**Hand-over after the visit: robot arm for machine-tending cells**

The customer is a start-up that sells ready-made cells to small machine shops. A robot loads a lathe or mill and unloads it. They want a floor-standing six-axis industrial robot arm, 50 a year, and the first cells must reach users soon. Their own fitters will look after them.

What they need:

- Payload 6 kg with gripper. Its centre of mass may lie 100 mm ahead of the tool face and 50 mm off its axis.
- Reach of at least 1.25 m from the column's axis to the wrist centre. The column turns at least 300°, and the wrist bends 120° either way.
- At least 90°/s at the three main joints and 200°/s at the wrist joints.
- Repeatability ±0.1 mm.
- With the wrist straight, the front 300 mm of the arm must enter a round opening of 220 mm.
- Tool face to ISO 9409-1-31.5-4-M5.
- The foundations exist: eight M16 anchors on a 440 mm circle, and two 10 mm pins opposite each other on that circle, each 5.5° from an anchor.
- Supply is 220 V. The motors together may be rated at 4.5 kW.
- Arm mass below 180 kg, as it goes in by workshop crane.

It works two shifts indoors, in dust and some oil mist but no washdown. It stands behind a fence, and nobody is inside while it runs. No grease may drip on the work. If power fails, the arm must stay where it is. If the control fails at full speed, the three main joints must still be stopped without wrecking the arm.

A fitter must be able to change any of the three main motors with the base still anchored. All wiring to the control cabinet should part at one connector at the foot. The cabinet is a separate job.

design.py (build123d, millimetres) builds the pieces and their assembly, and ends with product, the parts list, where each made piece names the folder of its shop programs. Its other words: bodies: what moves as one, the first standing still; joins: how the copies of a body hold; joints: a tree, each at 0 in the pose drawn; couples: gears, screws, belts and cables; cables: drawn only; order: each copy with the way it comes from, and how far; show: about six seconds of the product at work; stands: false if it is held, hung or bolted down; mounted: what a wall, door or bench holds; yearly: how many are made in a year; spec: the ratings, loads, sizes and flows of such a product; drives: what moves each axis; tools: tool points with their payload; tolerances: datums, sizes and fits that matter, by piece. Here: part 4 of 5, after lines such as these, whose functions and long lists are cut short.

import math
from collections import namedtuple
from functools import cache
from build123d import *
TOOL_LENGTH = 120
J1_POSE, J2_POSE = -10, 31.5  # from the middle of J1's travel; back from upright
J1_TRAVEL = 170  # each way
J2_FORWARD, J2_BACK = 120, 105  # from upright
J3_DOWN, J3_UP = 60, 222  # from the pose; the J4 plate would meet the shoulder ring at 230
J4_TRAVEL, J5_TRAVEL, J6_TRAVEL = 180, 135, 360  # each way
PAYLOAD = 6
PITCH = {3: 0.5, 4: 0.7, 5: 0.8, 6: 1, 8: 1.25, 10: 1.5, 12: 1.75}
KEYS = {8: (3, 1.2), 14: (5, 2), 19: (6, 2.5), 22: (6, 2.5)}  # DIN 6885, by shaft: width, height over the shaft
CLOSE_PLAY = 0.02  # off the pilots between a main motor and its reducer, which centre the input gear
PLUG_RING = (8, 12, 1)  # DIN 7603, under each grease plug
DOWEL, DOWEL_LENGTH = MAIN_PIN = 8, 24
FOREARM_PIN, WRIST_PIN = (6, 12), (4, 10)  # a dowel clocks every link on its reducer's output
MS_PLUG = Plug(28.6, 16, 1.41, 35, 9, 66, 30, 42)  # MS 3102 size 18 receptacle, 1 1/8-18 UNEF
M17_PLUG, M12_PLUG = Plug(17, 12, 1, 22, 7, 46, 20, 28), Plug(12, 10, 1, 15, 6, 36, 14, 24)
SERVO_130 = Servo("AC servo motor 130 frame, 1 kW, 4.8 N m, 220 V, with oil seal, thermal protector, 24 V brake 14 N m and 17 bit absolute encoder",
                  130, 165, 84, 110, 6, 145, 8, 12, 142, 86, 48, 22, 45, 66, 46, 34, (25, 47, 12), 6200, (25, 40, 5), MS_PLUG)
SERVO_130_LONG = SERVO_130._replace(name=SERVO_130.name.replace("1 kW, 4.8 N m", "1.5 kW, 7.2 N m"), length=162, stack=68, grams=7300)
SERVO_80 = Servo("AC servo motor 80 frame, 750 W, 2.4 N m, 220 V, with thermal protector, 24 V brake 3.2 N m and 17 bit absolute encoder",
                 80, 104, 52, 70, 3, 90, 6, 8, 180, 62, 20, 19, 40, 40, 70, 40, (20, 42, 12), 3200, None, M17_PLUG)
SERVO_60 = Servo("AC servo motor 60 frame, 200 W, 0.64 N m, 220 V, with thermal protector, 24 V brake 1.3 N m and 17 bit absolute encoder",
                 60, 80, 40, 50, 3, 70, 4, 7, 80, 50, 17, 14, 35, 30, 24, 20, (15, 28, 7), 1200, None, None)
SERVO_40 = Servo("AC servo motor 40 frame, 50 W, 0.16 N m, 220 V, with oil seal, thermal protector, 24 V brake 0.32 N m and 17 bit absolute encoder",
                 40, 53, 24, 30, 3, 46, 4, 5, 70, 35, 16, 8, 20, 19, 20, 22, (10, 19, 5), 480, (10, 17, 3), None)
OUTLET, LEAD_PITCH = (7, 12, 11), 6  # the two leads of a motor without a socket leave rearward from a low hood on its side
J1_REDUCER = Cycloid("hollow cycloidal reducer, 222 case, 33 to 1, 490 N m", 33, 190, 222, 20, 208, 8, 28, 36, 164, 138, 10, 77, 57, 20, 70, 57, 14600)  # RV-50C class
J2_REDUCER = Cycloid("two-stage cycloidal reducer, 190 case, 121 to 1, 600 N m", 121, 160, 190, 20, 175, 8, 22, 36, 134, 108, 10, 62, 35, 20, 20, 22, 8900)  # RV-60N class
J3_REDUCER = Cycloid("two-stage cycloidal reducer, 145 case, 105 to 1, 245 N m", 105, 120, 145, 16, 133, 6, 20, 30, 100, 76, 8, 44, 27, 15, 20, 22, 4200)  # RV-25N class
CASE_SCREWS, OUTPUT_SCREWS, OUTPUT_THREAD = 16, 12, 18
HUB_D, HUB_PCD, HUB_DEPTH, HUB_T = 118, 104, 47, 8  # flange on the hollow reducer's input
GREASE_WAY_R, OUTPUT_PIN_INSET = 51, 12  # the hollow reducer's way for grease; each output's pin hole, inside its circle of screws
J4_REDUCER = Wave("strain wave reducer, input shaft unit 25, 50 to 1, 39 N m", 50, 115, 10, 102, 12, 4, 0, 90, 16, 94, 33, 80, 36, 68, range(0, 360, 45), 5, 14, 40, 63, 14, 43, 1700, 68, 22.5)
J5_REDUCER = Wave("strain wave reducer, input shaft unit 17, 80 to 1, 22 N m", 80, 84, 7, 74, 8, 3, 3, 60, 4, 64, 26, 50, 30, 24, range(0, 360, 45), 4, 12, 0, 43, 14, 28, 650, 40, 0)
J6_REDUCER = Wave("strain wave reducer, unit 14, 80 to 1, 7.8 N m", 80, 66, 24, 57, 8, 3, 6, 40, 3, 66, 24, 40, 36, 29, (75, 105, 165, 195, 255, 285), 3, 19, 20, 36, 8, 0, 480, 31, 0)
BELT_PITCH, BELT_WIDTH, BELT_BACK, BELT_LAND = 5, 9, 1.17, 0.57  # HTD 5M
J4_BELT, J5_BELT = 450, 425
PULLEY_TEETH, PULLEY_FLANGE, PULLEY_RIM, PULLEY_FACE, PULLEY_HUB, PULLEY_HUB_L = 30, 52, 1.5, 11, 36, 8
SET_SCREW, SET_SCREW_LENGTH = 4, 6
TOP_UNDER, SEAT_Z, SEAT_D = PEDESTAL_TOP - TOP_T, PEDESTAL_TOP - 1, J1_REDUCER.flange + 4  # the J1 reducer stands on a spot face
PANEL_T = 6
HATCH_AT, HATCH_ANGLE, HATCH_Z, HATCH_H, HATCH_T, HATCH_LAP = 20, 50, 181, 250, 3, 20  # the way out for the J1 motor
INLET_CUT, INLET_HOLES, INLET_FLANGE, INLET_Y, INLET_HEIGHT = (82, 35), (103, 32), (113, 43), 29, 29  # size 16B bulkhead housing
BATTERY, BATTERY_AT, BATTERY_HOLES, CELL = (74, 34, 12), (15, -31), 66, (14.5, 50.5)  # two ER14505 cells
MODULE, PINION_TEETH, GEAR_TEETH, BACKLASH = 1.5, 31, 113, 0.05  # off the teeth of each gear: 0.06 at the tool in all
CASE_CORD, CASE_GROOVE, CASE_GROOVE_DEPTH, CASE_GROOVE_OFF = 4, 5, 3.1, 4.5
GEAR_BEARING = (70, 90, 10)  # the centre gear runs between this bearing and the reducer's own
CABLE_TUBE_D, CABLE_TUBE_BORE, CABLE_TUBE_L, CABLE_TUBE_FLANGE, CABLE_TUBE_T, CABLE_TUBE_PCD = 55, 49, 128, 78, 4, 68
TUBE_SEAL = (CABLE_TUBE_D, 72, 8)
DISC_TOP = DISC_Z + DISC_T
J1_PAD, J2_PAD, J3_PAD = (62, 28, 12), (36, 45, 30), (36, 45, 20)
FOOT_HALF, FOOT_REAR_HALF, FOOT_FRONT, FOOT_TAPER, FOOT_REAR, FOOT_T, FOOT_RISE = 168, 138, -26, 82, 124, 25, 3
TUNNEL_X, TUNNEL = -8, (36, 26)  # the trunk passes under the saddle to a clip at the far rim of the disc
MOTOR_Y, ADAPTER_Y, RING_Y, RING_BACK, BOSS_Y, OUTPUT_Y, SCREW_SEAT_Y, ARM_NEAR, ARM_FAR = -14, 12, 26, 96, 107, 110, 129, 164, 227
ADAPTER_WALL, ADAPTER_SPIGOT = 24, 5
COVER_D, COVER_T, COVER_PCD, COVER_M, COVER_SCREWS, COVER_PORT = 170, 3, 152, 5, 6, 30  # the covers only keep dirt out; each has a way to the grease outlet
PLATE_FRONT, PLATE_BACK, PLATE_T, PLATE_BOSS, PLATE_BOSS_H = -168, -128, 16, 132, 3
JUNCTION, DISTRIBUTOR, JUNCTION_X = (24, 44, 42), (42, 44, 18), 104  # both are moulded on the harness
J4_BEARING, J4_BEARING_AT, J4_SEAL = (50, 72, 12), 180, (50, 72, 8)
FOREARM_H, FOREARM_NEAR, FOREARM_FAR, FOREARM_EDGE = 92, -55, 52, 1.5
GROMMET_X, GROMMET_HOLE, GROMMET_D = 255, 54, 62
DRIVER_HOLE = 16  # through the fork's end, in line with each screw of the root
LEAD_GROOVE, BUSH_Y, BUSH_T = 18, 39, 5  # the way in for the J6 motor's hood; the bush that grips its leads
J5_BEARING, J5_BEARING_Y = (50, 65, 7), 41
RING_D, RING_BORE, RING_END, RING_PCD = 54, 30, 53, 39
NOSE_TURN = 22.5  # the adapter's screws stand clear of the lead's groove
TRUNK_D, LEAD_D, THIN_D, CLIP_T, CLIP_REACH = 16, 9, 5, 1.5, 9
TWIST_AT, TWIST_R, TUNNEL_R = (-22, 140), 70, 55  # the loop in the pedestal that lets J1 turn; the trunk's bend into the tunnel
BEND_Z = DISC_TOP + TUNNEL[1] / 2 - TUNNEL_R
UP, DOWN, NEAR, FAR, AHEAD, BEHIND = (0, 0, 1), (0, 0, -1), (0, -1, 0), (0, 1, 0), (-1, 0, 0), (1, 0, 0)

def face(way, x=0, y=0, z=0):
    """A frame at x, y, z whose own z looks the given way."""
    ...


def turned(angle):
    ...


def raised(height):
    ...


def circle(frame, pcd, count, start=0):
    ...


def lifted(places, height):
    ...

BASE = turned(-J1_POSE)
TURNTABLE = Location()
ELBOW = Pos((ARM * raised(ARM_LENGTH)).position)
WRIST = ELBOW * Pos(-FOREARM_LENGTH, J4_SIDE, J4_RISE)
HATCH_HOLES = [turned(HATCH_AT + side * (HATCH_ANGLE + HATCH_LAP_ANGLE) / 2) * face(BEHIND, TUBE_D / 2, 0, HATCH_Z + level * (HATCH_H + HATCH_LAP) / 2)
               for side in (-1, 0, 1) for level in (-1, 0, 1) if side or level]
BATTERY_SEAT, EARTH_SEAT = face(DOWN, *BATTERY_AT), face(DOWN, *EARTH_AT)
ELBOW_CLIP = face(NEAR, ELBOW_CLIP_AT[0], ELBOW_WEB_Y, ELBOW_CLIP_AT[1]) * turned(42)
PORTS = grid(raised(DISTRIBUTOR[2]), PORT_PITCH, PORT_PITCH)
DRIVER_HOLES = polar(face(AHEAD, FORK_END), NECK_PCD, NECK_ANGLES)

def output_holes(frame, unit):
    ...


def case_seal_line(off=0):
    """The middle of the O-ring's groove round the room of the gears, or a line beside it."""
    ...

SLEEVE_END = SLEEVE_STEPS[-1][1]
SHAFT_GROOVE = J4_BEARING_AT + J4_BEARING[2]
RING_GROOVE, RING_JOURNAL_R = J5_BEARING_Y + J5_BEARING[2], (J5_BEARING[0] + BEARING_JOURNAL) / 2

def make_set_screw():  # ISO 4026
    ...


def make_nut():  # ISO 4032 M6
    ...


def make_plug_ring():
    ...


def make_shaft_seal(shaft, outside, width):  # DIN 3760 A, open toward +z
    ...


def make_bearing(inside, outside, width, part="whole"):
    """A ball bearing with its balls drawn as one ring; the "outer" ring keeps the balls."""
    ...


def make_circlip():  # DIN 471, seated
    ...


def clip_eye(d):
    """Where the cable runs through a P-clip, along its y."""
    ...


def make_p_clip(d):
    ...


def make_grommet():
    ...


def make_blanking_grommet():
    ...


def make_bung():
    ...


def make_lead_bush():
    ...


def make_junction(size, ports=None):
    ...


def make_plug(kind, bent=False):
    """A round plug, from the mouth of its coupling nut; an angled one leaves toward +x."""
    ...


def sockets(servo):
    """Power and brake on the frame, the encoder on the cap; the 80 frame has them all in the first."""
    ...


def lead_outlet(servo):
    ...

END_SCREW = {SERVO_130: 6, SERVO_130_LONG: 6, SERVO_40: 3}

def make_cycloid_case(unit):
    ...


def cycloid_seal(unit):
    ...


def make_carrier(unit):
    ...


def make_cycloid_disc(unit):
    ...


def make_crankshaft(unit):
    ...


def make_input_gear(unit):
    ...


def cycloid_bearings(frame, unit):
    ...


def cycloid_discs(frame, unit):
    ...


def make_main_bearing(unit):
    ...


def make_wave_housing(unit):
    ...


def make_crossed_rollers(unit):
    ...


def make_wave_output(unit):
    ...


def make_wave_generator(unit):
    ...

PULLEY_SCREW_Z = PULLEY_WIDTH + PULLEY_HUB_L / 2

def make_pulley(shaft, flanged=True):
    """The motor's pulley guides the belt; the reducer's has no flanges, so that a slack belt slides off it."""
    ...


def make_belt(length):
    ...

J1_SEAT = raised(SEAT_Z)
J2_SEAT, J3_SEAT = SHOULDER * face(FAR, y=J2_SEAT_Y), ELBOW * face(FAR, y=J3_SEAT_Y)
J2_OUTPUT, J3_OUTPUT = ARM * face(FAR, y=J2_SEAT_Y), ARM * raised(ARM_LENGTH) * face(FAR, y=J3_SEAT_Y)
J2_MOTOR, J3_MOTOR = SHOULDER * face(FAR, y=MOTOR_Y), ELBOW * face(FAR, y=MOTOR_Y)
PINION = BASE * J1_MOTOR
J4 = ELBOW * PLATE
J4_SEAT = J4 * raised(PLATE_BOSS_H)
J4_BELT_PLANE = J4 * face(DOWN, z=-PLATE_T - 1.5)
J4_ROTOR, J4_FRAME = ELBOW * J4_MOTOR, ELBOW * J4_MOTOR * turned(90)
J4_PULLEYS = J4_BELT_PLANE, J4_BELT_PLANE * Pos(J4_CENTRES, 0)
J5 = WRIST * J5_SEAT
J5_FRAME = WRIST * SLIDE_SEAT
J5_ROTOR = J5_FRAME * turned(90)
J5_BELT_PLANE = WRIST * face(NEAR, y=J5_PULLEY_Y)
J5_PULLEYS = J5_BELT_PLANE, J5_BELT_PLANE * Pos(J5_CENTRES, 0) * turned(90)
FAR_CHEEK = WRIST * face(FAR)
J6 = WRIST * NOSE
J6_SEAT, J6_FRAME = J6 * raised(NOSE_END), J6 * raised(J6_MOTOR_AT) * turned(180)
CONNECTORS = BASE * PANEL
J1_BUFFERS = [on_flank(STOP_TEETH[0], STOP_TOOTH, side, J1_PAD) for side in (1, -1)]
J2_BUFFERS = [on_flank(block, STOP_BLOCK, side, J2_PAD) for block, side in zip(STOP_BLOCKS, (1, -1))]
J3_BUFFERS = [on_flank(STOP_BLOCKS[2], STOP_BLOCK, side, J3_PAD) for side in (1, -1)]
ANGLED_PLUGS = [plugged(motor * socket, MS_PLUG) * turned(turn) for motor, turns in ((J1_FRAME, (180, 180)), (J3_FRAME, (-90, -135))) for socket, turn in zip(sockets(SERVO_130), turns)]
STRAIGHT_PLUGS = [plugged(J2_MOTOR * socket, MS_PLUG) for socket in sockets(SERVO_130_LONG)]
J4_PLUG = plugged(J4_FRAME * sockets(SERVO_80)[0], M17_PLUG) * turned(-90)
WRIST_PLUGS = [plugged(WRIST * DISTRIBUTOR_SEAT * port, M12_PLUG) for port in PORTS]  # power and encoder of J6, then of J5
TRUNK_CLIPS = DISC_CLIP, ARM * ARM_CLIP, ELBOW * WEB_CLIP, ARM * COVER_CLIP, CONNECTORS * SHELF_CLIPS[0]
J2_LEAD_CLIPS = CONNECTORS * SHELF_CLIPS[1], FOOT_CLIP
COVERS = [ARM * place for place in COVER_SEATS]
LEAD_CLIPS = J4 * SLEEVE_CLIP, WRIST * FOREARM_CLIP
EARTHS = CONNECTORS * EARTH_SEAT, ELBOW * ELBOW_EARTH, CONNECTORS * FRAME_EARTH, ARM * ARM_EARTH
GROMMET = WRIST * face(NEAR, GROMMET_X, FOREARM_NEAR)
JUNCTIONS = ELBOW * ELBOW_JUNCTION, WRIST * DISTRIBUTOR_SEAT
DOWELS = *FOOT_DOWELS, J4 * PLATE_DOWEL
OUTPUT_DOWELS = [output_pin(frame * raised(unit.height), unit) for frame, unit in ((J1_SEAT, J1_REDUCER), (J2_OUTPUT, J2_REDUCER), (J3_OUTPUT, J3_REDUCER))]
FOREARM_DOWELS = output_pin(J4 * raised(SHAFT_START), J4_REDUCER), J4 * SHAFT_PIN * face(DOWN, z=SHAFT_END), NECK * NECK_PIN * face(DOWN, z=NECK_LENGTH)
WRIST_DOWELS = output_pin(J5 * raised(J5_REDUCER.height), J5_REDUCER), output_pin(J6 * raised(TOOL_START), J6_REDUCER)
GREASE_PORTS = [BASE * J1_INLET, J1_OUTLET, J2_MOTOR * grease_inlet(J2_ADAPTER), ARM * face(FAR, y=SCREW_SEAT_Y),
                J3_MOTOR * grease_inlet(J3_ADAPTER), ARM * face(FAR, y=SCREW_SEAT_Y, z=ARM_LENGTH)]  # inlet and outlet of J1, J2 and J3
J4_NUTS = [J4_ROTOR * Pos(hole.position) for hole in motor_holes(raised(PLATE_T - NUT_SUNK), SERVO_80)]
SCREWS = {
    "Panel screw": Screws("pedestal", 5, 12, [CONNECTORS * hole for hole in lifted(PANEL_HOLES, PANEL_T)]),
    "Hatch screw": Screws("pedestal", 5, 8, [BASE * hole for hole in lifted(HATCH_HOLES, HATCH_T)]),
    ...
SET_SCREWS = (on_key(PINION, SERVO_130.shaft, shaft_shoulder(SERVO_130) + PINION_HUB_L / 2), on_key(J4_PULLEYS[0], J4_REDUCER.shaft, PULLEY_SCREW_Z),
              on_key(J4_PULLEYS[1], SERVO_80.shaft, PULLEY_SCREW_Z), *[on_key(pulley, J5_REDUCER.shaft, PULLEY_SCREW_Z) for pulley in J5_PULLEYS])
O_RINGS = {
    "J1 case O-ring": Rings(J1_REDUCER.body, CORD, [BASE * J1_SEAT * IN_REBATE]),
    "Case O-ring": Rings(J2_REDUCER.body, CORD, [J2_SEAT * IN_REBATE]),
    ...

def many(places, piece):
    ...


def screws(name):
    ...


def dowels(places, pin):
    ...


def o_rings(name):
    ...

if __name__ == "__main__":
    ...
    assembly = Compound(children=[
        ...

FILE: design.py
        J2_SEAT * make_input_gear(J2_REDUCER),  # J2 reducer input gear-1
        J3_SEAT * make_cycloid_case(J3_REDUCER),  # J3 reducer case-1
        *many(cycloid_bearings(J3_SEAT, J3_REDUCER), make_main_bearing(J3_REDUCER)),  # J3 reducer main bearing
        J3_SEAT * face(DOWN, z=J3_REDUCER.height - 6) * make_shaft_seal(*cycloid_seal(J3_REDUCER)),  # J3 reducer seal-1
        J3_OUTPUT * make_carrier(J3_REDUCER),  # J3 reducer output-1
        *many(cycloid_discs(J3_OUTPUT, J3_REDUCER), make_cycloid_disc(J3_REDUCER)),  # J3 reducer cycloid disc
        *many(circle(J3_OUTPUT, 2 * J3_REDUCER.cranks, 3), make_crankshaft(J3_REDUCER)),  # J3 reducer crankshaft
        J3_SEAT * make_input_gear(J3_REDUCER),  # J3 reducer input gear-1
        J4_SEAT * make_wave_housing(J4_REDUCER),  # J4 reducer housing-1
        J4_SEAT * make_crossed_rollers(J4_REDUCER),  # J4 reducer crossed roller bearing-1
        J4_SEAT * make_wave_output(J4_REDUCER),  # J4 reducer flexspline-1
        J4_SEAT * make_wave_generator(J4_REDUCER),  # J4 reducer wave generator-1
        J5 * make_wave_housing(J5_REDUCER),  # J5 reducer housing-1
        J5 * make_crossed_rollers(J5_REDUCER),  # J5 reducer crossed roller bearing-1
        J5 * make_wave_output(J5_REDUCER),  # J5 reducer flexspline-1
        J5 * make_wave_generator(J5_REDUCER),  # J5 reducer wave generator-1
        J6_SEAT * turned(NOSE_TURN) * make_wave_housing(J6_REDUCER),  # J6 reducer housing-1
        J6_SEAT * make_crossed_rollers(J6_REDUCER),  # J6 reducer crossed roller bearing-1
        J6_SEAT * make_wave_output(J6_REDUCER),  # J6 reducer flexspline-1
        J6_SEAT * turned(180) * make_wave_generator(J6_REDUCER),  # J6 reducer wave generator-1
        *many([J4_PULLEYS[0], J5_PULLEYS[0]], make_pulley(J4_REDUCER.shaft, False)),  # Belt pulley
        J4_PULLEYS[1] * make_pulley(SERVO_80.shaft),  # J4 motor pulley-1
        J5_PULLEYS[1] * make_pulley(SERVO_60.shaft),  # J5 motor pulley-1
        J4_BELT_PLANE * make_belt(J4_BELT),  # J4 belt-1
        J5_BELT_PLANE * make_belt(J5_BELT),  # J5 belt-1
        J4 * raised(J4_BEARING_AT) * make_bearing(*J4_BEARING, "outer"),  # J4 bearing outer ring-1
        J4 * raised(J4_BEARING_AT) * make_bearing(*J4_BEARING, "inner"),  # J4 bearing inner ring-1
        FAR_CHEEK * raised(J5_BEARING_Y) * make_bearing(*J5_BEARING, "outer"),  # J5 bearing outer ring-1
        FAR_CHEEK * raised(J5_BEARING_Y) * make_bearing(*J5_BEARING, "inner"),  # J5 bearing inner ring-1
        *many([J4 * raised(SHAFT_GROOVE), FAR_CHEEK * raised(RING_GROOVE)], make_circlip()),  # Circlip
        J4 * face(DOWN, z=SLEEVE_END - 1) * make_shaft_seal(*J4_SEAL),  # J4 shaft seal-1
        *many(ANGLED_PLUGS, make_plug(MS_PLUG, True)),  # Angled plug
        *many(STRAIGHT_PLUGS, make_plug(MS_PLUG)),  # Straight plug
        J4_PLUG * make_plug(M17_PLUG, True),  # J4 plug-1
        *many(WRIST_PLUGS, make_plug(M12_PLUG)),  # Wrist plug
        JUNCTIONS[0] * make_junction(JUNCTION),  # Harness junction-1
        JUNCTIONS[1] * make_junction(DISTRIBUTOR, PORTS),  # Wrist junction-1
        *many(TRUNK_CLIPS, make_p_clip(TRUNK_D)),  # Trunk clip
        ELBOW * ELBOW_CLIP * make_p_clip(2 * LEAD_D),  # Elbow clip-1
        *many(J2_LEAD_CLIPS, make_p_clip(2 * LEAD_D)),  # J2 lead clip
        *many(LEAD_CLIPS, make_p_clip(LEAD_D)),  # Lead clip
        FAR_CHEEK * raised(BUSH_Y) * make_lead_bush(),  # Wrist grommet-1
        *many(lifted(COVERS, COVER_T), make_blanking_grommet()),  # Blanking grommet
        *many([WRIST * hole for hole in DRIVER_HOLES], make_bung()),  # Bung
        GROMMET * make_grommet(),  # Grommet-1
        *dowels(DOWELS, MAIN_PIN),  # Dowel
        *dowels(OUTPUT_DOWELS, MAIN_PIN),  # Output dowel
        *dowels(FOREARM_DOWELS, FOREARM_PIN),  # Forearm dowel
        *dowels(WRIST_DOWELS, WRIST_PIN),  # Wrist dowel
        *many(GREASE_PORTS, make_plug_ring()),  # Sealing ring
        *many(J4_NUTS, make_nut()),  # J4 motor nut
        *many(SET_SCREWS, make_set_screw()),  # Set screw
        *o_rings("J1 case O-ring"),  # J1 case O-ring
        *o_rings("Case O-ring"),  # Case O-ring
        *o_rings("J3 case O-ring"),  # J3 case O-ring
        *o_rings("Motor O-ring"),  # Motor O-ring
        *o_rings("J2 adapter O-ring"),  # J2 adapter O-ring
        *o_rings("J3 adapter O-ring"),  # J3 adapter O-ring
        *o_rings("Output O-ring"),  # Output O-ring
        *o_rings("J6 O-ring"),  # J6 O-ring
        *o_rings("J6 motor O-ring"),  # J6 motor O-ring
        *o_rings("Tool flange O-ring"),  # Tool flange O-ring
        *o_rings("Cable tube O-ring"),  # Cable tube O-ring
        *screws("Panel screw"),  # Panel screw
        *screws("Hatch screw"),  # Hatch screw
        *screws("Inlet screw"),  # Inlet screw
        *screws("Battery screw"),  # Battery screw
        *screws("Shelf screw"),  # Shelf screw
        *screws("Shelf clip screw"),  # Shelf clip screw
        *screws("Earth screw"),  # Earth screw
        *screws("Pedestal earth screw"),  # Pedestal earth screw
        *screws("J1 case screw"),  # J1 case screw
        *screws("Centre gear screw"),  # Centre gear screw
        *screws("Gear case screw"),  # Gear case screw
        *screws("J1 motor screw"),  # J1 motor screw
        *screws("J1 grease plug"),  # J1 grease plug
        *screws("J1 outlet plug"),  # J1 outlet plug
        *screws("J1 stop screw"),  # J1 stop screw
        *screws("Cable tube screw"),  # Cable tube screw
        *screws("J1 dog screw"),  # J1 dog screw
        *screws("Disc screw"),  # Disc screw
        *screws("Foot screw"),  # Foot screw
        *screws("Foot clip screw"),  # Foot clip screw
        *screws("J2 case screw"),  # J2 case screw
        *screws("J2 stop screw"),  # J2 stop screw
        *screws("J2 adapter screw"),  # J2 adapter screw
        *screws("J2 motor screw"),  # J2 motor screw
        *screws("J2 grease plug"),  # J2 grease plug
        *screws("J2 gear screw"),  # J2 gear screw
        *screws("J2 output screw"),  # J2 output screw
        *screws("J3 output screw"),  # J3 output screw
        *screws("Arm grease plug"),  # Arm grease plug
        *screws("Arm cover screw"),  # Arm cover screw
        *screws("Arm clip screw"),  # Arm clip screw
        *screws("Arm earth screw"),  # Arm earth screw
        *screws("J3 case screw"),  # J3 case screw
        *screws("J3 stop screw"),  # J3 stop screw
        *screws("J3 adapter screw"),  # J3 adapter screw
        *screws("J3 motor screw"),  # J3 motor screw
        *screws("J3 grease plug"),  # J3 grease plug
        *screws("J3 gear screw"),  # J3 gear screw
        *screws("Elbow junction screw"),  # Elbow junction screw
        *screws("Elbow clip screw"),  # Elbow clip screw
        *screws("Elbow earth screw"),  # Elbow earth screw
        *screws("J4 plate screw"),  # J4 plate screw
        *screws("J4 case screw"),  # J4 case screw
        *screws("J4 sleeve screw"),  # J4 sleeve screw
        *screws("J4 motor screw"),  # J4 motor screw
        *screws("Guard screw"),  # Guard screw
        *screws("J4 shaft screw"),  # J4 shaft screw
        *screws("Neck screw"),  # Neck screw
        *screws("Forearm screw"),  # Forearm screw
        *screws("J5 case screw"),  # J5 case screw
        *screws("J5 motor screw"),  # J5 motor screw
        *screws("Slide screw"),  # Slide screw
        *screws("Tension block screw"),  # Tension block screw
        *screws("Tension screw"),  # Tension screw
        *screws("Forearm junction screw"),  # Forearm junction screw
        *screws("Forearm clip screw"),  # Forearm clip screw
        *screws("Forearm cover screw"),  # Forearm cover screw
        *screws("J5 output screw"),  # J5 output screw
        *screws("Wrist ring screw"),  # Wrist ring screw
        *screws("J6 motor screw"),  # J6 motor screw
        *screws("J6 adapter screw"),  # J6 adapter screw
        *screws("J6 case screw"),  # J6 case screw
        *screws("J6 generator screw"),  # J6 generator screw
        *screws("Tool flange screw"),  # Tool flange screw
    ])


# ================================================================ Product
ALUMINIUM, CAST, STEEL, C45, NYLON = "aluminium 6061-T6", "aluminium A356", "mild steel S235", "steel C45", "PA12"
TOUGH_STEEL = "alloy steel 42CrMo4"  # quenched and tempered as sold
BASE_PAINT, BLACK_PAINT, ARM_PAINT, ELBOW_PAINT, FOREARM_PAINT = "#5a524c paint", "#1e1e20 paint", "#9a9a9a paint", "#66685c paint", "#9b9f8c paint"
GREEN_YELLOW = "#9acd32 plastic"
MADE = {
    "Floor flange": (STEEL, BASE_PAINT), "Pedestal tube": (STEEL, BASE_PAINT), "Top plate": (STEEL, BASE_PAINT), "Connector frame": (STEEL, BASE_PAINT),
    "Connector plate": (STEEL, BASE_PAINT), "Hatch": (STEEL, BASE_PAINT), "Gear case": (ALUMINIUM, "aluminium"), "Centre gear": (TOUGH_STEEL, "steel"), "Pinion": (TOUGH_STEEL, "steel"),
    "Cable tube": (C45, "blackened steel"), "Stop block": (ALUMINIUM, BLACK_PAINT), "Stop tooth": (TOUGH_STEEL, "blackened steel"), "Turntable disc": (ALUMINIUM, "#46403c paint"),
    "Shoulder bracket": (CAST, BLACK_PAINT), "Shoulder adapter": (ALUMINIUM, BLACK_PAINT), "Upper arm": (CAST, ARM_PAINT), "Arm cover": (ALUMINIUM, ARM_PAINT),
    "Elbow housing": (CAST, ELBOW_PAINT), "Elbow adapter": (ALUMINIUM, BLACK_PAINT), "J4 plate": (ALUMINIUM, ELBOW_PAINT), "J4 sleeve": (ALUMINIUM, ELBOW_PAINT),
    "Belt guard": (ALUMINIUM, BLACK_PAINT), "J4 shaft": (C45, "steel"), "Forearm neck": (ALUMINIUM, FOREARM_PAINT), "Forearm": (ALUMINIUM, FOREARM_PAINT), "Forearm cover": (ALUMINIUM, FOREARM_PAINT),
    "Motor slide": (ALUMINIUM, "aluminium"), "Tension block": (STEEL, "zinc steel"), "Wrist body": (ALUMINIUM, "aluminium"), "Wrist ring": (C45, "blackened steel"),
    "J6 adapter": (ALUMINIUM, "#7d8596 paint"), "Tool flange": (C45, "zinc steel"), "Harness shelf": (ALUMINIUM, "aluminium"), "Tube liner": (NYLON, "white plastic"),
}


def xyz(place):
    return [round(v, 3) + 0 for v in (place.position if isinstance(place, Location) else place)]


def looks(place, way=UP):
    """One of a frame's own directions, in the product."""
    return [round(v, 5) + 0 for v in (place * Pos(way)).position - place.position]


def threads(places, m, depth, pitch=None, male=False):
    places = places if isinstance(places, list) else [places]
    return [{"male": male, "d": m, "pitch": pitch or PITCH[m], "from": xyz(place), "to": xyz(place * raised(-depth))} for place in places]


def bought(name, material, finish, grams, tapped_holes=None):
    return {"bought": name, "material": material, "finish": finish, "grams": round(grams, 1), **({"threads": tapped_holes} if tapped_holes else {})}


def socket_threads(places, kind):
    return threads(lifted(places, kind.height), kind.socket, kind.grip + 2, kind.pitch, True)


def motor_pieces(name, servo):
    on_frame = socket_threads(sockets(servo)[:1], servo.plug) if servo.plug else None
    on_cap = socket_threads(sockets(servo)[1:], MS_PLUG) if servo.plug is MS_PLUG else None
    on_rotor = threads(raised(servo.shaft_l), END_SCREW[servo], 2.5 * END_SCREW[servo]) if servo in END_SCREW else None
    parts = (("frame", "aluminium", "black paint", 0.27, on_frame), ("stator", "steel", "copper", 0.33, None), ("rotor", "steel", "steel", 0.2, on_rotor),
             ("brake", "steel", "steel", 0.13, None), ("encoder board", "FR4", "green plastic", 0.005, None), ("cap", "aluminium", "black paint", 0.035, on_cap),
             ("bearing", "steel", "steel", 0.015, None), *([("shaft seal", "rubber NBR", "black rubber", 0.001, None)] if servo.seal else []))
    return {f"{name} {part}": bought(servo.name, material, finish, share * servo.grams, holes) for part, material, finish, share, holes in parts}


def cycloid_pieces(joint, unit):
    on_output, on_input = threads(output_holes(raised(unit.height), unit), unit.out_m, OUTPUT_THREAD), None
    if unit is J1_REDUCER:
        on_output += threads(circle(raised(unit.height), CABLE_TUBE_PCD, 3), 4, 8) + threads(Pos(0, -GREASE_WAY_R, unit.height), 8, 14)
        on_input = threads(circle(face(DOWN, z=-HUB_DEPTH), HUB_PCD, 6), 5, HUB_T)
    parts = (("case", "steel", 0.3, None), ("main bearing", "steel", 0.025, None), ("seal", "rubber NBR", 0.005, None), ("output", "steel", 0.38, on_output),
             ("cycloid disc", "steel", 0.085, None), ("crankshaft", "steel", 0.018, None), ("input gear", "steel", 0.04, on_input))
    return {f"{joint} reducer {part}": bought(unit.name, material, "blackened steel" if material == "steel" else "black rubber", share * unit.grams, holes) for part, material, share, holes in parts}


def wave_pieces(joint, unit, finish):
    on_output = threads(output_holes(raised(unit.height), unit), unit.out_m, 1.8 * unit.out_m + 2)
    parts = (("housing", finish, 0.52, None), ("crossed roller bearing", "steel", 0.018, None), ("flexspline", "steel", 0.342, on_output), ("wave generator", "steel", 0.12, None))
    return {f"{joint} reducer {part}": bought(unit.name, "steel", look, share * unit.grams, holes) for part, look, share, holes in parts}


def pulley_piece(shaft, rims="flanged"):
    name = f"timing pulley HTD 5M, {PULLEY_TEETH} teeth, {rims}, bore {shaft} with keyway"
    return bought(name, "aluminium", "#d8d8d0 paint", 72, threads(face(BEHIND, PULLEY_HUB / 2, 0, PULLEY_SCREW_Z), SET_SCREW, (PULLEY_HUB - shaft) / 2 - KEYS[shaft][1]))


def plug_piece(name, kind, grams):
    return bought(name, "aluminium", "#26282a paint", grams, threads(face(DOWN), kind.socket, kind.grip, kind.pitch))


def fits(*bores):
    """The seats of a piece that are held closer than its general tolerance: a point on the axis, diameter, grade, and the zone of its position."""
    return {"general": "ISO 2768-mK", "features": [{"at": xyz(place), "d": d, "size": grade, "ra": 1.6, **({"position": zone[0]} if zone else {})} for place, d, grade, *zone in bores]}


def ring_fits(frame, adapter, unit, seat_y):
    return fits((frame * face(FAR, y=RING_Y + ADAPTER_SPIGOT - 1), adapter.spigot, "H7", 0.025), (frame * face(FAR, y=seat_y - 10), unit.body, "H7", 0.025))


def adapter_fits(adapter):
    return fits((raised(RING_Y - MOTOR_Y + 2), adapter.spigot - CLOSE_PLAY, "js6", 0.025), (raised(SERVO_130.pilot_h), SERVO_130.pilot, "H7", 0.025))


def sized(sizes):
    return " x ".join(str(size) for size in sizes)


PIECES = {
    **{name: {"folder": name.lower().replace(" ", "_"), "material": material, "finish": finish} for name, (material, finish) in MADE.items()},
    **motor_pieces("Main motor", SERVO_130), **motor_pieces("J2 motor", SERVO_130_LONG),
    **motor_pieces("J4 motor", SERVO_80), **motor_pieces("J5 motor", SERVO_60), **motor_pieces("J6 motor", SERVO_40),
    **cycloid_pieces("J1", J1_REDUCER), **cycloid_pieces("J2", J2_REDUCER), **cycloid_pieces("J3", J3_REDUCER),
    **wave_pieces("J4", J4_REDUCER, "steel"), **wave_pieces("J5", J5_REDUCER, "#d8d8d0 paint"), **wave_pieces("J6", J6_REDUCER, "#7d8596 paint"),
    "Belt pulley": pulley_piece(J4_REDUCER.shaft, "without flanges"), "J4 motor pulley": pulley_piece(SERVO_80.shaft), "J5 motor pulley": pulley_piece(SERVO_60.shaft),
    **{f"{joint} belt": bought(f"timing belt HTD {length}-5M-{BELT_WIDTH}, 5 mm pitch", "rubber CR", "#77786f rubber", 16) for joint, length in (("J4", J4_BELT), ("J5", J5_BELT))},
    **{f"J4 bearing {ring} ring": bought(f"ball bearing 6910-2RS, {sized(J4_BEARING)}", "steel", "steel", grams) for ring, grams in (("outer", 92), ("inner", 38))},
    **{f"J5 bearing {ring} ring": bought(f"ball bearing 6810-2RS, {sized(J5_BEARING)}", "steel", "steel", grams) for ring, grams in (("outer", 36), ("inner", 16))},
    **{f"Gear bearing {ring} ring": bought(f"ball bearing 6814, {sized(GEAR_BEARING)}", "steel", "steel", grams) for ring, grams in (("outer", 92), ("inner", 44))},
    "Circlip": {**bought("circlip DIN 471 50 x 2", "spring steel", "blackened steel", 10), "flexible": True},
    "Cable tube seal": bought(f"shaft seal DIN 3760 A {sized(TUBE_SEAL)}", "rubber NBR", "black rubber", 10),
    "J4 shaft seal": bought(f"shaft seal DIN 3760 A {sized(J4_SEAL)}", "rubber NBR", "black rubber", 24),
    **{f"{joint} stop buffer": bought(f"polyurethane buffer pad {sized(pad)}, 90 Shore A", "TPU", "black rubber", 0.0012 * math.prod(pad)) for joint, pad in (("J1", J1_PAD), ("J2", J2_PAD), ("J3", J3_PAD))},
    "Base connector": bought("heavy-duty connector 16B with clip-in modules, 20 motor pins 500 V 16 A and 48 brake and encoder pins, keyed", "aluminium", "grey paint", 260),
    "Cell holder": bought("clip holder for two AA cells, each with contacts, blocking diode and resettable fuse", "ABS", "black plastic", 14),
    "Encoder cell": bought("primary cell ER14505, size AA, 3.6 V 2.4 Ah", "steel", "#5a3c8c plastic", 18),
    "Toothed washer": bought("toothed lock washer DIN 6797 A 5.3", "spring steel", "zinc steel", 0.2),
    "Earth terminal": bought("ring terminal M5, 2.5 mm2", "copper", "tin", 1.4),
    "Angled plug": plug_piece("angled plug MS 3108 size 18, keyed, 500 V 13 A", MS_PLUG, 85), "Straight plug": plug_piece("straight plug MS 3106 size 18, keyed, 500 V 13 A", MS_PLUG, 85),
    "J4 plug": plug_piece("angled hybrid servo plug M17, 12 pins, keyed, 630 V 8 A", M17_PLUG, 45), "Wrist plug": plug_piece("straight plug M12, 6 pins, keyed for power or encoder, 250 V 4 A", M12_PLUG, 14),
    "Harness junction": bought("harness junction moulded on the trunk, one cable to four, 300 V 15 A", "PA6", "black plastic", 55),
    "Wrist junction": bought("junction box moulded on its cable, with four keyed M12 sockets, 250 V 4 A", "PA6", "black plastic", 60, socket_threads(PORTS, M12_PLUG)),
    **{name: bought(f"cushioned cable clip DIN 3016, {d} mm", "steel", "black rubber", 0.7 * d) for name, d in (("Trunk clip", TRUNK_D), ("Elbow clip", 2 * LEAD_D), ("J2 lead clip", 2 * LEAD_D), ("Lead clip", LEAD_D))},
    "Grommet": bought(f"slit membrane grommet for a {GROMMET_HOLE} mm hole", "rubber EPDM", "black rubber", 14),
    "Wrist grommet": bought(f"split strain relief grommet for two {THIN_D} mm leads in a {RING_BORE} mm bore", "rubber NBR", "black rubber", 4),
    "Blanking grommet": bought(f"blanking grommet for a {COVER_PORT} mm hole", "rubber NBR", "black rubber", 3),
    "Bung": bought(f"rubber bung for a {DRIVER_HOLE} mm hole", "rubber NBR", "black rubber", 1.5),
    "Sealing ring": bought(f"flat sealing ring DIN 7603 {sized(PLUG_RING)}, copper, for M8", "copper", "copper", 0.5),
    "Gear case O-ring": bought(f"O-ring {5 * round((case_seal_line().outer_wire().length / math.pi - CASE_CORD) / 5)} x {CASE_CORD}", "rubber NBR", "black rubber", 12),
    "J4 motor nut": {"bought": f"ISO4032 M{SERVO_80.m}"},
    **{name: {"bought": f"ISO2338 {d}x{length}"} for name, (d, length) in (("Dowel", MAIN_PIN), ("Output dowel", MAIN_PIN), ("Forearm dowel", FOREARM_PIN), ("Wrist dowel", WRIST_PIN))},
    "Set screw": {"bought": f"ISO4026 M{SET_SCREW}x{SET_SCREW_LENGTH}"},
    **{name: {"bought": f"ORING {ring.inside:g}x{ring.cord:g}"} for name, ring in O_RINGS.items()},
    **{name: {"bought": f"ISO4762 M{screw.m}x{screw.length}", "finish": "zinc steel" if "earth" in name.lower() else "blackened steel"} for name, screw in SCREWS.items()},
}


def copies(name, *numbers):
    """The numbered copies of a piece; all of them, for screws and O-rings."""
    return [f"{name}-{n}" for n in numbers or range(1, len({**SCREWS, **O_RINGS}[name].places) + 1)]


def ones(*names):
    return [f"{name}-1" for name in names]


def motor_fixed(name, n=1):
    parts = [f"{name} {part}" for part in ("frame", "stator", "brake", "encoder board", "cap", "shaft seal")]
    return [f"{part}-{n}" for part in parts if part in PIECES] + copies(f"{name} bearing", 2 * n - 1, 2 * n)


def whole_motor(name, n=1):
    return motor_fixed(name, n) + copies(f"{name} rotor", n)


def cycloid_fixed(joint):
    return ones(f"{joint} reducer case", f"{joint} reducer seal") + copies(f"{joint} reducer main bearing", 1, 2)


def cycloid_output(joint):
    return ones(f"{joint} reducer output") + copies(f"{joint} reducer cycloid disc", 1, 2) + copies(f"{joint} reducer crankshaft", 1, 2, 3)


def whole_cycloid(joint):
    """The unit as it comes; its input gear is supplied loose."""
    return cycloid_fixed(joint) + cycloid_output(joint)


def wave_fixed(joint):
    return ones(f"{joint} reducer housing", f"{joint} reducer crossed roller bearing")


def whole_wave(joint):
    return wave_fixed(joint) + ones(f"{joint} reducer flexspline", f"{joint} reducer wave generator")


BODIES = {
    "pedestal": ones("Floor flange"),
    "J1 rotor": ones("Main motor rotor", "Pinion", "Set screw"),
    "J1 input": ones("J1 reducer input gear", "Centre gear", "Gear bearing inner ring"),
    "turntable": [*ones("Cable tube", "Tube liner", "Turntable disc", "Shoulder bracket", "Shoulder adapter", "Trunk clip", "J2 adapter O-ring"), "J2 lead clip-2", *cycloid_output("J1"), *cycloid_fixed("J2"),
                  *motor_fixed("J2 motor"), *copies("Straight plug", 1, 2), "Stop tooth-2", *copies("Stop block", 1, 2), *copies("J2 stop buffer", 1, 2),
                  "Cable tube O-ring-1", *copies("Sealing ring", 2, 3), *copies("Dowel", 1, 2), "Output dowel-1", "Case O-ring-1", "Motor O-ring-2"],
    "J2 rotor": ones("J2 motor rotor", "J2 reducer input gear"),
    "upper arm": ["Upper arm-1", *copies("Arm cover", 1, 2), *cycloid_output("J2"), *cycloid_output("J3"), *copies("Trunk clip", 2, 4), *copies("Output O-ring"), *copies("Sealing ring", 4, 6),
                  *copies("Output dowel", 2, 3), *copies("Blanking grommet", 1, 2), "Earth terminal-4", "Toothed washer-4"],
    "elbow": [*ones("Elbow housing", "Elbow adapter", "J4 plate", "Belt guard", "J4 sleeve", "J4 belt", "J4 bearing outer ring", "J4 shaft seal", "Harness junction", "Elbow clip", "Lead clip",
                    "J3 case O-ring", "J3 adapter O-ring", "J4 plug"), *cycloid_fixed("J3"), *motor_fixed("Main motor", 2), *wave_fixed("J4"), *motor_fixed("J4 motor"),
              *copies("Angled plug", 3, 4), "Stop block-3", *copies("J3 stop buffer", 1, 2), *copies("J4 motor nut", 1, 2, 3, 4),
              "Sealing ring-5", "Dowel-3", "Motor O-ring-3", "Earth terminal-2", "Toothed washer-2", "Trunk clip-3"],
    "J3 rotor": ["Main motor rotor-2", "J3 reducer input gear-1"],
    "J4 input": ["J4 reducer wave generator-1", "Belt pulley-1", "Set screw-2"],
    "J4 rotor": ["J4 motor rotor-1", "J4 motor pulley-1", "Set screw-3"],
    "forearm": [*ones("Forearm", "Forearm neck", "Forearm cover", "J4 shaft", "J4 reducer flexspline", "J4 bearing inner ring", "Circlip", "Motor slide", "Tension block", "J5 belt",
                      "J5 bearing outer ring", "Grommet", "Wrist junction"), *wave_fixed("J5"), *motor_fixed("J5 motor"), "Lead clip-2",
                *copies("Forearm dowel", 1, 2, 3), *copies("Wrist plug", 1, 2, 3, 4), *copies("Bung", 1, 2, 3, 4)],
    "J5 input": ["J5 reducer wave generator-1", "Belt pulley-2", "Set screw-4"],
    "J5 rotor": ["J5 motor rotor-1", "J5 motor pulley-1", "Set screw-5"],
    "wrist": [*ones("Wrist body", "Wrist ring", "J6 adapter", "J5 reducer flexspline", "J5 bearing inner ring", "J6 O-ring", "J6 motor O-ring", "Wrist dowel", "Wrist grommet"),
              *wave_fixed("J6"), *motor_fixed("J6 motor"), "Circlip-2"],
    "J6 rotor": ones("J6 motor rotor", "J6 reducer wave generator"),
    "tool flange": [*ones("Tool flange", "J6 reducer flexspline", "Tool flange O-ring"), "Wrist dowel-2"],
}


def hinge(name, on, moves, place, travel=None):
    return {"name": name, "type": "hinge", "on": on, "moves": moves, "at": xyz(place), "axis": looks(place), **({"range": travel} if travel else {})}


def reducer(rotor, joint, ratio, *between):
    return {"follows": rotor, "drive": joint, "ratio": ratio, "between": ones(*[f"{joint} reducer {part}" for part in between]), "unit": True}


def drive(joint, motor, n, rated, peak, speed):
    return {"joint": joint, "by": [f"{motor} stator-{n}", f"{motor} rotor-{n}"], "rated": rated, "peak": peak, "speed": speed, "brake": True}


# ---------------------------------------------------------------- Harness
def on(body, frame, point=(0, 0, 0), way=UP):
    return [body, xyz(frame * Pos(point)), looks(frame, Vector(way).normalized())]


def cable(d, *through, finish="black rubber"):
    return {"d": d, "finish": finish, "through": list(through)}


def from_inlet(x, y=0):
    return on("pedestal", CONNECTORS, (x, INLET_Y + y, PANEL_T), DOWN)


def into_angled(body, n):
    return on(body, ANGLED_PLUGS[n], (MS_PLUG.nose, 0, MS_PLUG.bend), AHEAD)


def through_j1(start, x, y):
    """From the shelf in a loose loop and up the hollow axis; start is the loop's x, and x and y the place in the liner."""
    loop = bent("pedestal", BASE * face(AHEAD, start, *TWIST_AT), TWIST_R, -90, 45)
    return [*loop, *along("turntable", TURNTABLE, ((x, y, SEAT_Z + J1_REDUCER.height - CABLE_TUBE_L), UP), ((x, y, BEND_Z), UP))]


def in_clip(body, clip, d, way=1, x=0):
    return on(body, clip * clip_eye(d), (x, 0, 0), (0, way, 0))


def to_j2_motor(n, side, place, *loop):
    """Clipped on both sides of J1, then round a loop into its plug."""
    off = side * LEAD_D / 2
    return [from_inlet(4 + off), in_clip("pedestal", J2_LEAD_CLIPS[0], 2 * LEAD_D, 1, off), *through_j1(-4 - 1.2 * off, *place),
            on("turntable", TURNTABLE, (22, -off, DISC_TOP + 20), (1, 0, 1)), in_clip("turntable", J2_LEAD_CLIPS[1], 2 * LEAD_D, -1, -off),
            *along("turntable", TURNTABLE, *loop), on("turntable", STRAIGHT_PLUGS[n], (0, 0, MS_PLUG.length), DOWN)]


def bent(body, frame, r, start, end, pitch=0):
    """Part of a turn about a frame's z."""
    return [on(body, frame * turned(angle) * raised(pitch * (angle - start) / 360), (r, 0, 0), (0, 2 * math.pi * r, pitch)) for angle in range(start, end + 1, 45)]


def along(body, frame, *points):
    return [on(body, frame, *point) for point in points]


def to_j3_motor(y, n, x):
    return [on("elbow", JUNCTIONS[0], (0, JUNCTION[1] / 2, y), FAR), on("elbow", ELBOW, (58, 64 + y, -104), (-1, 0, -0.6)), on("elbow", ELBOW, (x, 30, -124), NEAR), into_angled("elbow", n)]


def over_the_elbow(side):
    """Up the slanted web and under the waist of the belt guard."""
    return [on("elbow", JUNCTIONS[0], (5 * side, -JUNCTION[1] / 2, 15), NEAR), on("elbow", ELBOW, (82 + 4 * side, 56 + 5 * side, 112 + 4 * side), (-0.5, -0.4, 0.8)),
            in_clip("elbow", ELBOW * ELBOW_CLIP, 2 * LEAD_D, 1, side * LEAD_D / 2),
            *along("elbow", ELBOW, ((-80, 5 * side - 22, 214 + 4 * side), (-1, -0.6, 0.1)), ((PLATE_BACK - 20, 5 * side - 39, 217), AHEAD))]


def from_port(n):
    return on("forearm", WRIST_PLUGS[n], (0, 0, M12_PLUG.length))


def to_j5_motor(n, side):
    return [from_port(n), on("forearm", WRIST, (191, 31, 6 * side), (-1, 0, -0.17 * side)), on("forearm", WRIST, (171, 11, side * LEAD_PITCH / 2), NEAR),
            on("forearm", J5_FRAME * lead_outlet(SERVO_60), (0, -side * LEAD_PITCH / 2, 0), DOWN)]


def to_j6_motor(n, side):
    """Round the chamber and loose under the cover, so that 400 mm share the twist of J5; the grommet in the wrist ring keeps it from the motor."""
    z, lid = side * LEAD_PITCH / 2, FOREARM_FAR + 8
    return [from_port(n), *along("forearm", WRIST, ((206, 30, 21 * side), (1, 0, 0.7 * side)), ((262, 16, 29 * side), BEHIND), ((282, 30, 16 * side), (0, 1, -0.9 * side)),
                                 ((262, 44, z), AHEAD), ((190, 45, z), AHEAD), ((140, lid, z), AHEAD), ((16, lid, z), AHEAD)),
            *along("wrist", WRIST, ((0, BUSH_Y + BUSH_T, z), NEAR), ((0, BUSH_Y, z), NEAR)), on("wrist", J6_FRAME * lead_outlet(SERVO_40), (0, z, 0), DOWN)]


# ---------------------------------------------------------------- Order of assembly
def put(what, way=UP, travel=40):
    return {"put": ones(what) if isinstance(what, str) else what, "from": list(way), "travel": travel}


def drive_in(name, *numbers, further=0):
    screw = SCREWS[name]
    return put(copies(name, *numbers), looks(screw.places[numbers[0] - 1 if numbers else 0]), screw.length + 5 + further)


def group(name, steps, way, travel):
    return [{"group": name, "steps": steps}, put([f"@{name}"], way, travel)]


def set_screw(n):
    return put(copies("Set screw", n), looks(SET_SCREWS[n - 1]), 15)


def plug_rings(*numbers):
    return put(copies("Sealing ring", *numbers), looks(GREASE_PORTS[numbers[0] - 1]), 10)


def buffers(joint, places):
    return [put(copies(f"{joint} stop buffer", k), looks(place), 10) for k, place in enumerate(places, 1)]


def earth(n, screw):
    way = looks(EARTHS[n - 1])
    return [put(copies("Toothed washer", n), way, 10), put(copies("Earth terminal", n), way, 10), drive_in(screw)]


def geared_motor(joint, motor, n):
    """The input gear is keyed and screwed to its motor on the bench; the joint is rocked as the gear goes into mesh."""
    steps = [{"put": motor}, put(copies("Motor O-ring", n), FAR, 60), put(f"{joint} reducer input gear", FAR), drive_in(f"{joint} gear screw")]
    return [*group(f"{joint} motor", steps, NEAR, 90), drive_in(f"{joint} motor screw")]


def belt_drive(name, pulleys, set_screws, way):
    steps = [{"put": pulleys}, *[set_screw(n) for n in set_screws], {"put": ones(name), "in_place": "wound"}]
    return group(f"{name} drive", steps, way, 30)


# Set screws, the tension screw and all screws in gears, wave generators and reducer outputs go in with medium thread lock; the rest are held by their preload.
OUTWARD, INWARD = looks(CONNECTORS), looks(CONNECTORS, DOWN)
ORDER = [
    {"put": ones("Floor flange")}, put("Pedestal tube"), put("Connector frame", OUTWARD), put("Top plate"), *earth(3, "Pedestal earth screw"),

    put("Stop tooth"), drive_in("J1 stop screw"), *buffers("J1", J1_BUFFERS),
    put("J1 case O-ring"), put(whole_cycloid("J1") + ones("J1 reducer input gear"), UP, 60), drive_in("J1 case screw"),
    *group("centre gear", [{"put": ones("Centre gear")}, put(ones("Gear bearing outer ring", "Gear bearing inner ring"), DOWN)], DOWN, 380), drive_in("Centre gear screw"),
    *group("gear case", [{"put": ones("Gear case")}, put("Gear case O-ring"), put("Cable tube seal", DOWN), plug_rings(1), drive_in("J1 grease plug")], DOWN, 380), drive_in("Gear case screw"),
    *group("J1 motor", [{"put": whole_motor("Main motor")}, put("Motor O-ring"), put("Pinion", UP, 50), set_screw(1), put(copies("Angled plug", 1, 2), OUTWARD)], DOWN, 360),
    drive_in("J1 motor screw"),
    *group("connector panel", [{"put": ones("Connector plate")}, put("Base connector", OUTWARD), drive_in("Inlet screw"), put("Cell holder", INWARD), drive_in("Battery screw"),
                               *earth(1, "Earth screw"), put(copies("Encoder cell", 1, 2), INWARD), put("Harness shelf", INWARD), drive_in("Shelf screw"),
                               put(["Trunk clip-5", "J2 lead clip-1"]), drive_in("Shelf clip screw")], OUTWARD, 110), drive_in("Panel screw"),
    put("Hatch", looks(BASE * turned(HATCH_AT), BEHIND)), *[drive_in("Hatch screw", n + 1) for n in range(len(HATCH_HOLES))],
    *group("cable tube", [{"put": ones("Cable tube")}, put("Cable tube O-ring", DOWN, CABLE_TUBE_L)], UP, 135), drive_in("Cable tube screw"), put("Tube liner", DOWN, 140),
    plug_rings(2), drive_in("J1 outlet plug"),
    put("Output dowel"), *group("turntable", [{"put": ones("Turntable disc")}, put(["Stop tooth-2"], DOWN), drive_in("J1 dog screw"), put(copies("Dowel", 1, 2))], UP, 40), drive_in("Disc screw"),
    put("Shoulder bracket"), drive_in("Foot screw"), put(["Trunk clip-1", "J2 lead clip-2"], UP, 20), drive_in("Foot clip screw"),
    put("Case O-ring", FAR), put(whole_cycloid("J2"), FAR, 120), drive_in("J2 case screw"), put(copies("Stop block", 1, 2), FAR), drive_in("J2 stop screw"), *buffers("J2", J2_BUFFERS),
    put("J2 adapter O-ring", NEAR), put("Shoulder adapter", NEAR, 50), drive_in("J2 adapter screw"), plug_rings(3), drive_in("J2 grease plug"),
    *geared_motor("J2", whole_motor("J2 motor"), 2), put(copies("Straight plug", 1, 2), BEHIND), put(["Output dowel-2"], FAR),
    *group("upper arm", [{"put": ones("Upper arm")}, put(copies("Output O-ring"), NEAR), plug_rings(4, 6), drive_in("Arm grease plug")], FAR, 70), drive_in("J2 output screw"),
    *group("elbow", [
        {"put": ones("Elbow housing")}, put("J3 case O-ring", FAR), put(whole_cycloid("J3"), FAR, 120), drive_in("J3 case screw"), put(["Output dowel-3"], FAR),
        put(["Stop block-3"], FAR), drive_in("J3 stop screw"), *buffers("J3", J3_BUFFERS), put("J3 adapter O-ring", NEAR), put("Elbow adapter", NEAR, 50), drive_in("J3 adapter screw"),
        plug_rings(5), drive_in("J3 grease plug"), put("Harness junction", FAR), drive_in("Elbow junction screw"), put("Elbow clip", NEAR), drive_in("Elbow clip screw", 1),
        put(["Trunk clip-3"], FAR), drive_in("Elbow clip screw", 3), *earth(2, "Elbow earth screw")], NEAR, 70),
    drive_in("J3 output screw"), *geared_motor("J3", whole_motor("Main motor", 2), 3), put(copies("Angled plug", 3, 4), DOWN),
    put(copies("Arm cover", 1, 2), FAR), drive_in("Arm cover screw"), put(copies("Trunk clip", 2, 4) + copies("Blanking grommet", 1, 2), FAR), drive_in("Arm clip screw"), *earth(4, "Arm earth screw"),
    put(["Dowel-3"], AHEAD), put("J4 plate", AHEAD, 50), drive_in("J4 plate screw"), put(whole_wave("J4"), AHEAD, 50), drive_in("J4 case screw"),
    put("Forearm dowel", AHEAD), *group("J4 shaft", [{"put": ones("J4 shaft")}, put(["Forearm dowel-2"], AHEAD)], AHEAD, 40), drive_in("J4 shaft screw"),
    put("J4 sleeve", AHEAD, 270), put(ones("J4 bearing outer ring", "J4 bearing inner ring"), AHEAD, 90), drive_in("J4 sleeve screw"),
    put("Circlip", AHEAD, 70), put("J4 shaft seal", AHEAD, 70), put("Lead clip", AHEAD), drive_in("Elbow clip screw", 2),
    put(copies("J4 motor nut", 1, 2, 3, 4), BEHIND, 10), put(whole_motor("J4 motor"), AHEAD, 50), drive_in("J4 motor screw"), put("J4 plug", DOWN),
    *belt_drive("J4 belt", ones("Belt pulley", "J4 motor pulley"), (2, 3), BEHIND), put("Belt guard", BEHIND), drive_in("Guard screw"),
    *group("neck", [{"put": ones("Forearm neck")}, put(["Forearm dowel-3"], AHEAD)], AHEAD, 60), drive_in("Neck screw"),
    put("Forearm", AHEAD), drive_in("Forearm screw"), put(copies("Bung", 1, 2, 3, 4), AHEAD),
    put("Wrist body", AHEAD, 100), put("Wrist dowel", NEAR), put(whole_wave("J5"), NEAR), drive_in("J5 case screw"), drive_in("J5 output screw"),
    put("Wrist ring", FAR), put(ones("J5 bearing outer ring", "J5 bearing inner ring"), FAR), drive_in("Wrist ring screw"), put(["Circlip-2"], FAR),
    *group("J6 motor", [{"put": ones("J6 adapter")}, put("J6 motor O-ring", BEHIND), put(whole_motor("J6 motor"), BEHIND, 50),
                        drive_in("J6 motor screw", further=SERVO_40.length + SERVO_40.cap_h)], AHEAD, 70), drive_in("J6 adapter screw"),
    put("Wrist grommet", FAR), put("J6 O-ring", AHEAD), put(whole_wave("J6"), AHEAD), drive_in("J6 case screw"), drive_in("J6 generator screw"),
    put(["Wrist dowel-2"], AHEAD), put("Tool flange O-ring", AHEAD), put("Tool flange", AHEAD), drive_in("Tool flange screw"),
    *group("J5 motor", [{"put": ones("Motor slide")}, put(whole_motor("J5 motor"), FAR), drive_in("J5 motor screw")], NEAR, 105), drive_in("Slide screw"),
    put("Tension block", NEAR), drive_in("Tension block screw"), drive_in("Tension screw"), *belt_drive("J5 belt", ["Belt pulley-2", "J5 motor pulley-1"], (4, 5), NEAR),
    put("Wrist junction", FAR, 100), drive_in("Forearm junction screw"), put(copies("Wrist plug", 1, 2, 3, 4), FAR, 80),
    put(["Grommet-1", "Lead clip-2"], NEAR), drive_in("Forearm clip screw"), put("Forearm cover", FAR), drive_in("Forearm cover screw"),
]

TOOL_POINT = J6 * raised(TOOL_LENGTH)
product = {
    "name": "Six-axis industrial robot arm, 6 kg",
    "yearly": 50,
    "pieces": PIECES,
    "bodies": {body: members + [copy for name, screw in SCREWS.items() if screw.body == body for copy in copies(name)] for body, members in BODIES.items()},
    "joins": [
        *[[*ones("Pedestal tube", other), "weld"] for other in ("Floor flange", "Top plate", "Connector frame")],
        *[[f"{joint} stop buffer-{k}", stop, "glue"] for k in (1, 2) for joint, stop in (("J1", "Stop tooth-1"), ("J2", f"Stop block-{k}"), ("J3", "Stop block-3"))],
        *[[dowel, f"{host}-1", "press"] for dowel, host in (("Dowel-1", "Turntable disc"), ("Dowel-2", "Turntable disc"), ("Dowel-3", "Elbow housing"), ("Forearm dowel-2", "J4 shaft"),
                                                            ("Forearm dowel-3", "Forearm neck"), ("Wrist dowel-1", "Wrist body"))],
        *[[bung, "Forearm-1", "press"] for bung in copies("Bung", 1, 2, 3, 4)], *[[f"Blanking grommet-{k}", f"Arm cover-{k}", "snap"] for k in (1, 2)],
        # The shaft seals' rubber jackets are 0.2 to 0.35 over their bores, and are drawn at the nominal size
        *[[*ones(*pair), "press"] for pair in (("Cable tube seal", "Gear case"), ("J4 shaft seal", "J4 sleeve"), ("J4 bearing outer ring", "J4 sleeve"),
                                               ("J4 bearing inner ring", "J4 shaft"), ("J5 bearing outer ring", "Forearm"), ("J5 bearing inner ring", "Wrist ring"),
                                               ("Gear bearing inner ring", "Centre gear"), ("Wrist grommet", "Wrist ring"))],
        ["Circlip-1", "J4 shaft-1", "snap"], ["Circlip-2", "Wrist ring-1", "snap"], ["Grommet-1", "Forearm-1", "snap"], ["Tube liner-1", "Cable tube-1", "snap"],
        *[[cell, "Cell holder-1", "snap"] for cell in copies("Encoder cell", 1, 2)],
    ],
    # The ranges are each axis's own, and the controller keeps links apart where they would meet inside them.
    # J4 to J6 have no stops; the buffered stops of J1 to J3 lie just past the ranges, and so are not listed
    "joints": [
        hinge("J1", "pedestal", "turntable", J1_SEAT, [-J1_TRAVEL - J1_POSE, J1_TRAVEL - J1_POSE]),
        hinge("J2", "turntable", "upper arm", J2_SEAT, [-J2_FORWARD - J2_POSE, J2_BACK - J2_POSE]),
        hinge("J3", "upper arm", "elbow", J3_SEAT, [-J3_DOWN, J3_UP]),
        hinge("J4", "elbow", "forearm", J4_SEAT, [-J4_TRAVEL, J4_TRAVEL]),
        hinge("J5", "forearm", "wrist", FAR_CHEEK, [-J5_TRAVEL, J5_TRAVEL]),
        hinge("J6", "wrist", "tool flange", J6_SEAT, [-J6_TRAVEL, J6_TRAVEL]),
        *[hinge(body, carrier, body, place) for body, carrier, place in (
            ("J1 input", "pedestal", J1_SEAT), ("J1 rotor", "pedestal", PINION), ("J2 rotor", "turntable", J2_MOTOR), ("J3 rotor", "elbow", J3_MOTOR), ("J4 input", "elbow", J4_SEAT),
            ("J4 rotor", "elbow", J4_ROTOR * face(DOWN)), ("J5 input", "forearm", J5), ("J5 rotor", "forearm", J5_ROTOR * face(DOWN)), ("J6 rotor", "wrist", J6_FRAME))],
    ],
    "couples": [
        reducer("J1 input", "J1", J1_REDUCER.ratio, "input gear", "crankshaft"),
        {"follows": "J1 rotor", "drive": "J1 input", "ratio": -GEAR_TEETH / PINION_TEETH, "between": ones("Pinion", "Centre gear")},
        reducer("J2 rotor", "J2", J2_REDUCER.ratio, "input gear", "crankshaft"),
        reducer("J3 rotor", "J3", -J3_REDUCER.ratio, "input gear", "crankshaft"),
        reducer("J4 input", "J4", -J4_REDUCER.ratio, "wave generator", "flexspline"),
        {"follows": "J4 rotor", "drive": "J4 input", "between": ones("J4 motor pulley", "Belt pulley"), "belt": "J4 belt-1"},
        reducer("J5 input", "J5", -J5_REDUCER.ratio, "wave generator", "flexspline"),
        {"follows": "J5 rotor", "drive": "J5 input", "between": ["J5 motor pulley-1", "Belt pulley-2"], "belt": "J5 belt-1"},  # it runs uncovered; the robot works behind a fence
        reducer("J6 rotor", "J6", -J6_REDUCER.ratio, "wave generator", "flexspline"),
    ],
    "drives": [drive("J1", "Main motor", 1, 450, 1200, 148), drive("J2", "J2 motor", 1, 600, 1400, 130), drive("J3", "Main motor", 2, 245, 610, 165),
               drive("J4", "J4 motor", 1, 39, 98, 300), drive("J5", "J5 motor", 1, 22, 43, 300), drive("J6", "J6 motor", 1, 7.8, 23, 400)],
    "tools": [{"on": "Tool flange-1", "at": xyz(TOOL_POINT), "payload_kg": PAYLOAD}],
    # The cabinet is left out, with its 16 A breaker and the drives. Its rails come in at the base connector:
    #   motor power: one servo drive an axis, 220 V three-phase, which trips on a short or an earth fault. Each drive's current is limited to what its reducer bears,
    #     steady (and peak): J1 5 A (13 A), J2 7 A (16 A), J3 3 A (7.5 A), J4 1.7 A (4.3 A), J5 1 A (1.9 A), J6 0.65 A (1.9 A);
    #     thin-wall ETFE cores of 1.5 mm2 to J1, J2 and J3, 0.75 mm2 to J4, 0.5 mm2 to J5 and J6; J2's plug is rated 13 A steady, and bears the peak for its second
    #   brakes: 24 V 5 A from the cabinet's supply, a relay and a 1.6 A fuse to each, two cores in each power lead; 0.8 A each at J1 to J3, 0.5 A at J4, 0.3 A at J5 and J6
    #   encoders: 5 V 0.15 A each from its drive, three screened pairs of 0.14 mm2; each also reads its motor's thermal protector and reports it on the data pair;
    #     two 3.6 V cells behind the panel, each with diode and fuse, keep the count of turns
    #   earth: 2.5 mm2 from the connector to studs on pedestal and panel, and in the trunk to studs on upper arm and elbow; a core to each motor frame,
    #     whose bare flange bonds turntable, forearm and wrist
    #   stop circuit: the buttons on cabinet and pendant open two contactors ahead of the drives and cut the brake rail, so all brakes close
    # J1 and J2 have a power and an encoder lead each. The trunk carries J3 to J6 (49 cores, 13 mm under its sleeve) to the elbow junction; from there two leads serve J3,
    # a composite lead J4, and the wrist lead the junction in the forearm, where the power and encoder leads of J5 and J6 are plugged in.
    # The harness is fitted ready made: its base end goes through the tunnel and down the 43 mm liner, with the connector's modules unclipped from their housing,
    # and is clipped to the shelf before the panel goes on. Trunk and J2 leads are robot cable for 360 degrees of twist a metre; J1 gives them 240 at most between their clips.
    "cables": [
        cable(LEAD_D, from_inlet(-14, 6), on("pedestal", BASE, (22, 130, 176), (0.5, -1, 0.4)), into_angled("pedestal", 0)),
        cable(LEAD_D, from_inlet(-26, 6), on("pedestal", BASE, (38, 93, 138), (0.9, -1, -0.3)), into_angled("pedestal", 1)),
        cable(3, from_inlet(-28, -10), on("pedestal", CONNECTORS, (-28, -4, -26), (0.2, -1, -0.2)), on("pedestal", CONNECTORS * BATTERY_SEAT, (-CELL[1] / 2 - 1, 0, BATTERY[2]), DOWN)),
        cable(3, from_inlet(-38, -4), on("pedestal", CONNECTORS, (-40, 8, -12), NEAR), on("pedestal", EARTHS[0], (0, -14, 2.8), FAR), finish=GREEN_YELLOW),
        cable(3, from_inlet(-38, 6), on("pedestal", CONNECTORS, (-38, 41, -23), (0, 1, -0.8)), on("pedestal", EARTHS[2], (0, -14, 2.8), FAR), finish=GREEN_YELLOW),
        cable(3, on("upper arm", TRUNK_CLIPS[3] * clip_eye(TRUNK_D), (-4, 14, -5), (-0.6, 1, -0.1)), on("upper arm", EARTHS[3], (0, -14, 2.8), FAR), finish=GREEN_YELLOW),
        cable(3, on("elbow", JUNCTIONS[0], (9, -JUNCTION[1] / 2, 39), NEAR), on("elbow", ELBOW, (82, 104, 126), (-0.7, 0, 0.7)), on("elbow", EARTHS[1], (0, -14, 2.8), FAR), finish=GREEN_YELLOW),
        cable(LEAD_D, *to_j2_motor(0, -1, (10, 2), ((108, -10, 524), (0.6, -0.5, 1)), ((106, -50, 630), (0.3, -0.3, 1)), ((148, -77, 666), (1, -0.8, -0.1)), ((166, -119, 643), (-0.4, -1, -0.7)))),
        cable(LEAD_D, *to_j2_motor(1, 1, (6, -9), ((105, -22, 519), (0.6, -0.7, 1)), ((102, -80, 588), (0.4, -1, 0.4)), ((136, -126, 586), (0.8, -1, -0.1)), ((150, -176, 612), (-0.4, -1, 0.7)))),
        # At J2 the trunk stands in a free bow of 900 mm between the clips on disc and arm, which are never over 590 apart. It bends to R150 or more while the arm
        # leans forward, and to R105 at the end of the way back. It starts on the far side, behind the knot of the J2 leads, to keep out of the forearm's way
        # At J3 its bow of 620 mm swings round the end of the upper arm at R90 or more, from the clip on the cover to the clip on the elbow's web; that clip lies outside the stop block,
        # so the bow never enters the way of the lug.
        cable(TRUNK_D, from_inlet(28), in_clip("pedestal", TRUNK_CLIPS[4], TRUNK_D, -1), *through_j1(-28, TUNNEL_X, 0),
              *bent("turntable", face(AHEAD, TUNNEL_X, TUNNEL_R, BEND_Z), TUNNEL_R, 45, 90), on("turntable", TURNTABLE, (TUNNEL_X - 4, FOOT_REAR, DISC_TOP + 12), FAR),
              in_clip("turntable", TRUNK_CLIPS[0], TRUNK_D, -1), *along("upper arm", TURNTABLE, ((218, 384, 461), (1, 0.4, 0.5)), ((323, 358, 640), (0, -0.5, 1))),
              in_clip("upper arm", TRUNK_CLIPS[1], TRUNK_D, -1), in_clip("upper arm", TRUNK_CLIPS[3], TRUNK_D, -1), on("upper arm", ELBOW, (3, 271, 28), (0, 0.5, 1)),
              *along("elbow", ELBOW, ((-31, 312, 126), (-0.6, 0.2, 1)), ((-100, 289, 206), (-0.9, -1, 0.8)), ((-129, 214, 227), NEAR), ((-103, 140, 203), (0.9, -1, -0.7))),
              in_clip("elbow", TRUNK_CLIPS[2], TRUNK_D), on("elbow", ELBOW, (68, 102, 110), (0.7, -0.1, -0.7)), on("elbow", JUNCTIONS[0], (0, -JUNCTION[1] / 2, 31), FAR)),
        cable(LEAD_D, *to_j3_motor(15, 2, 0)),
        cable(LEAD_D, *to_j3_motor(28, 3, -24)),
        cable(LEAD_D, *over_the_elbow(-1), on("elbow", J4_PLUG, (M17_PLUG.nose, 0, M17_PLUG.bend), AHEAD)),
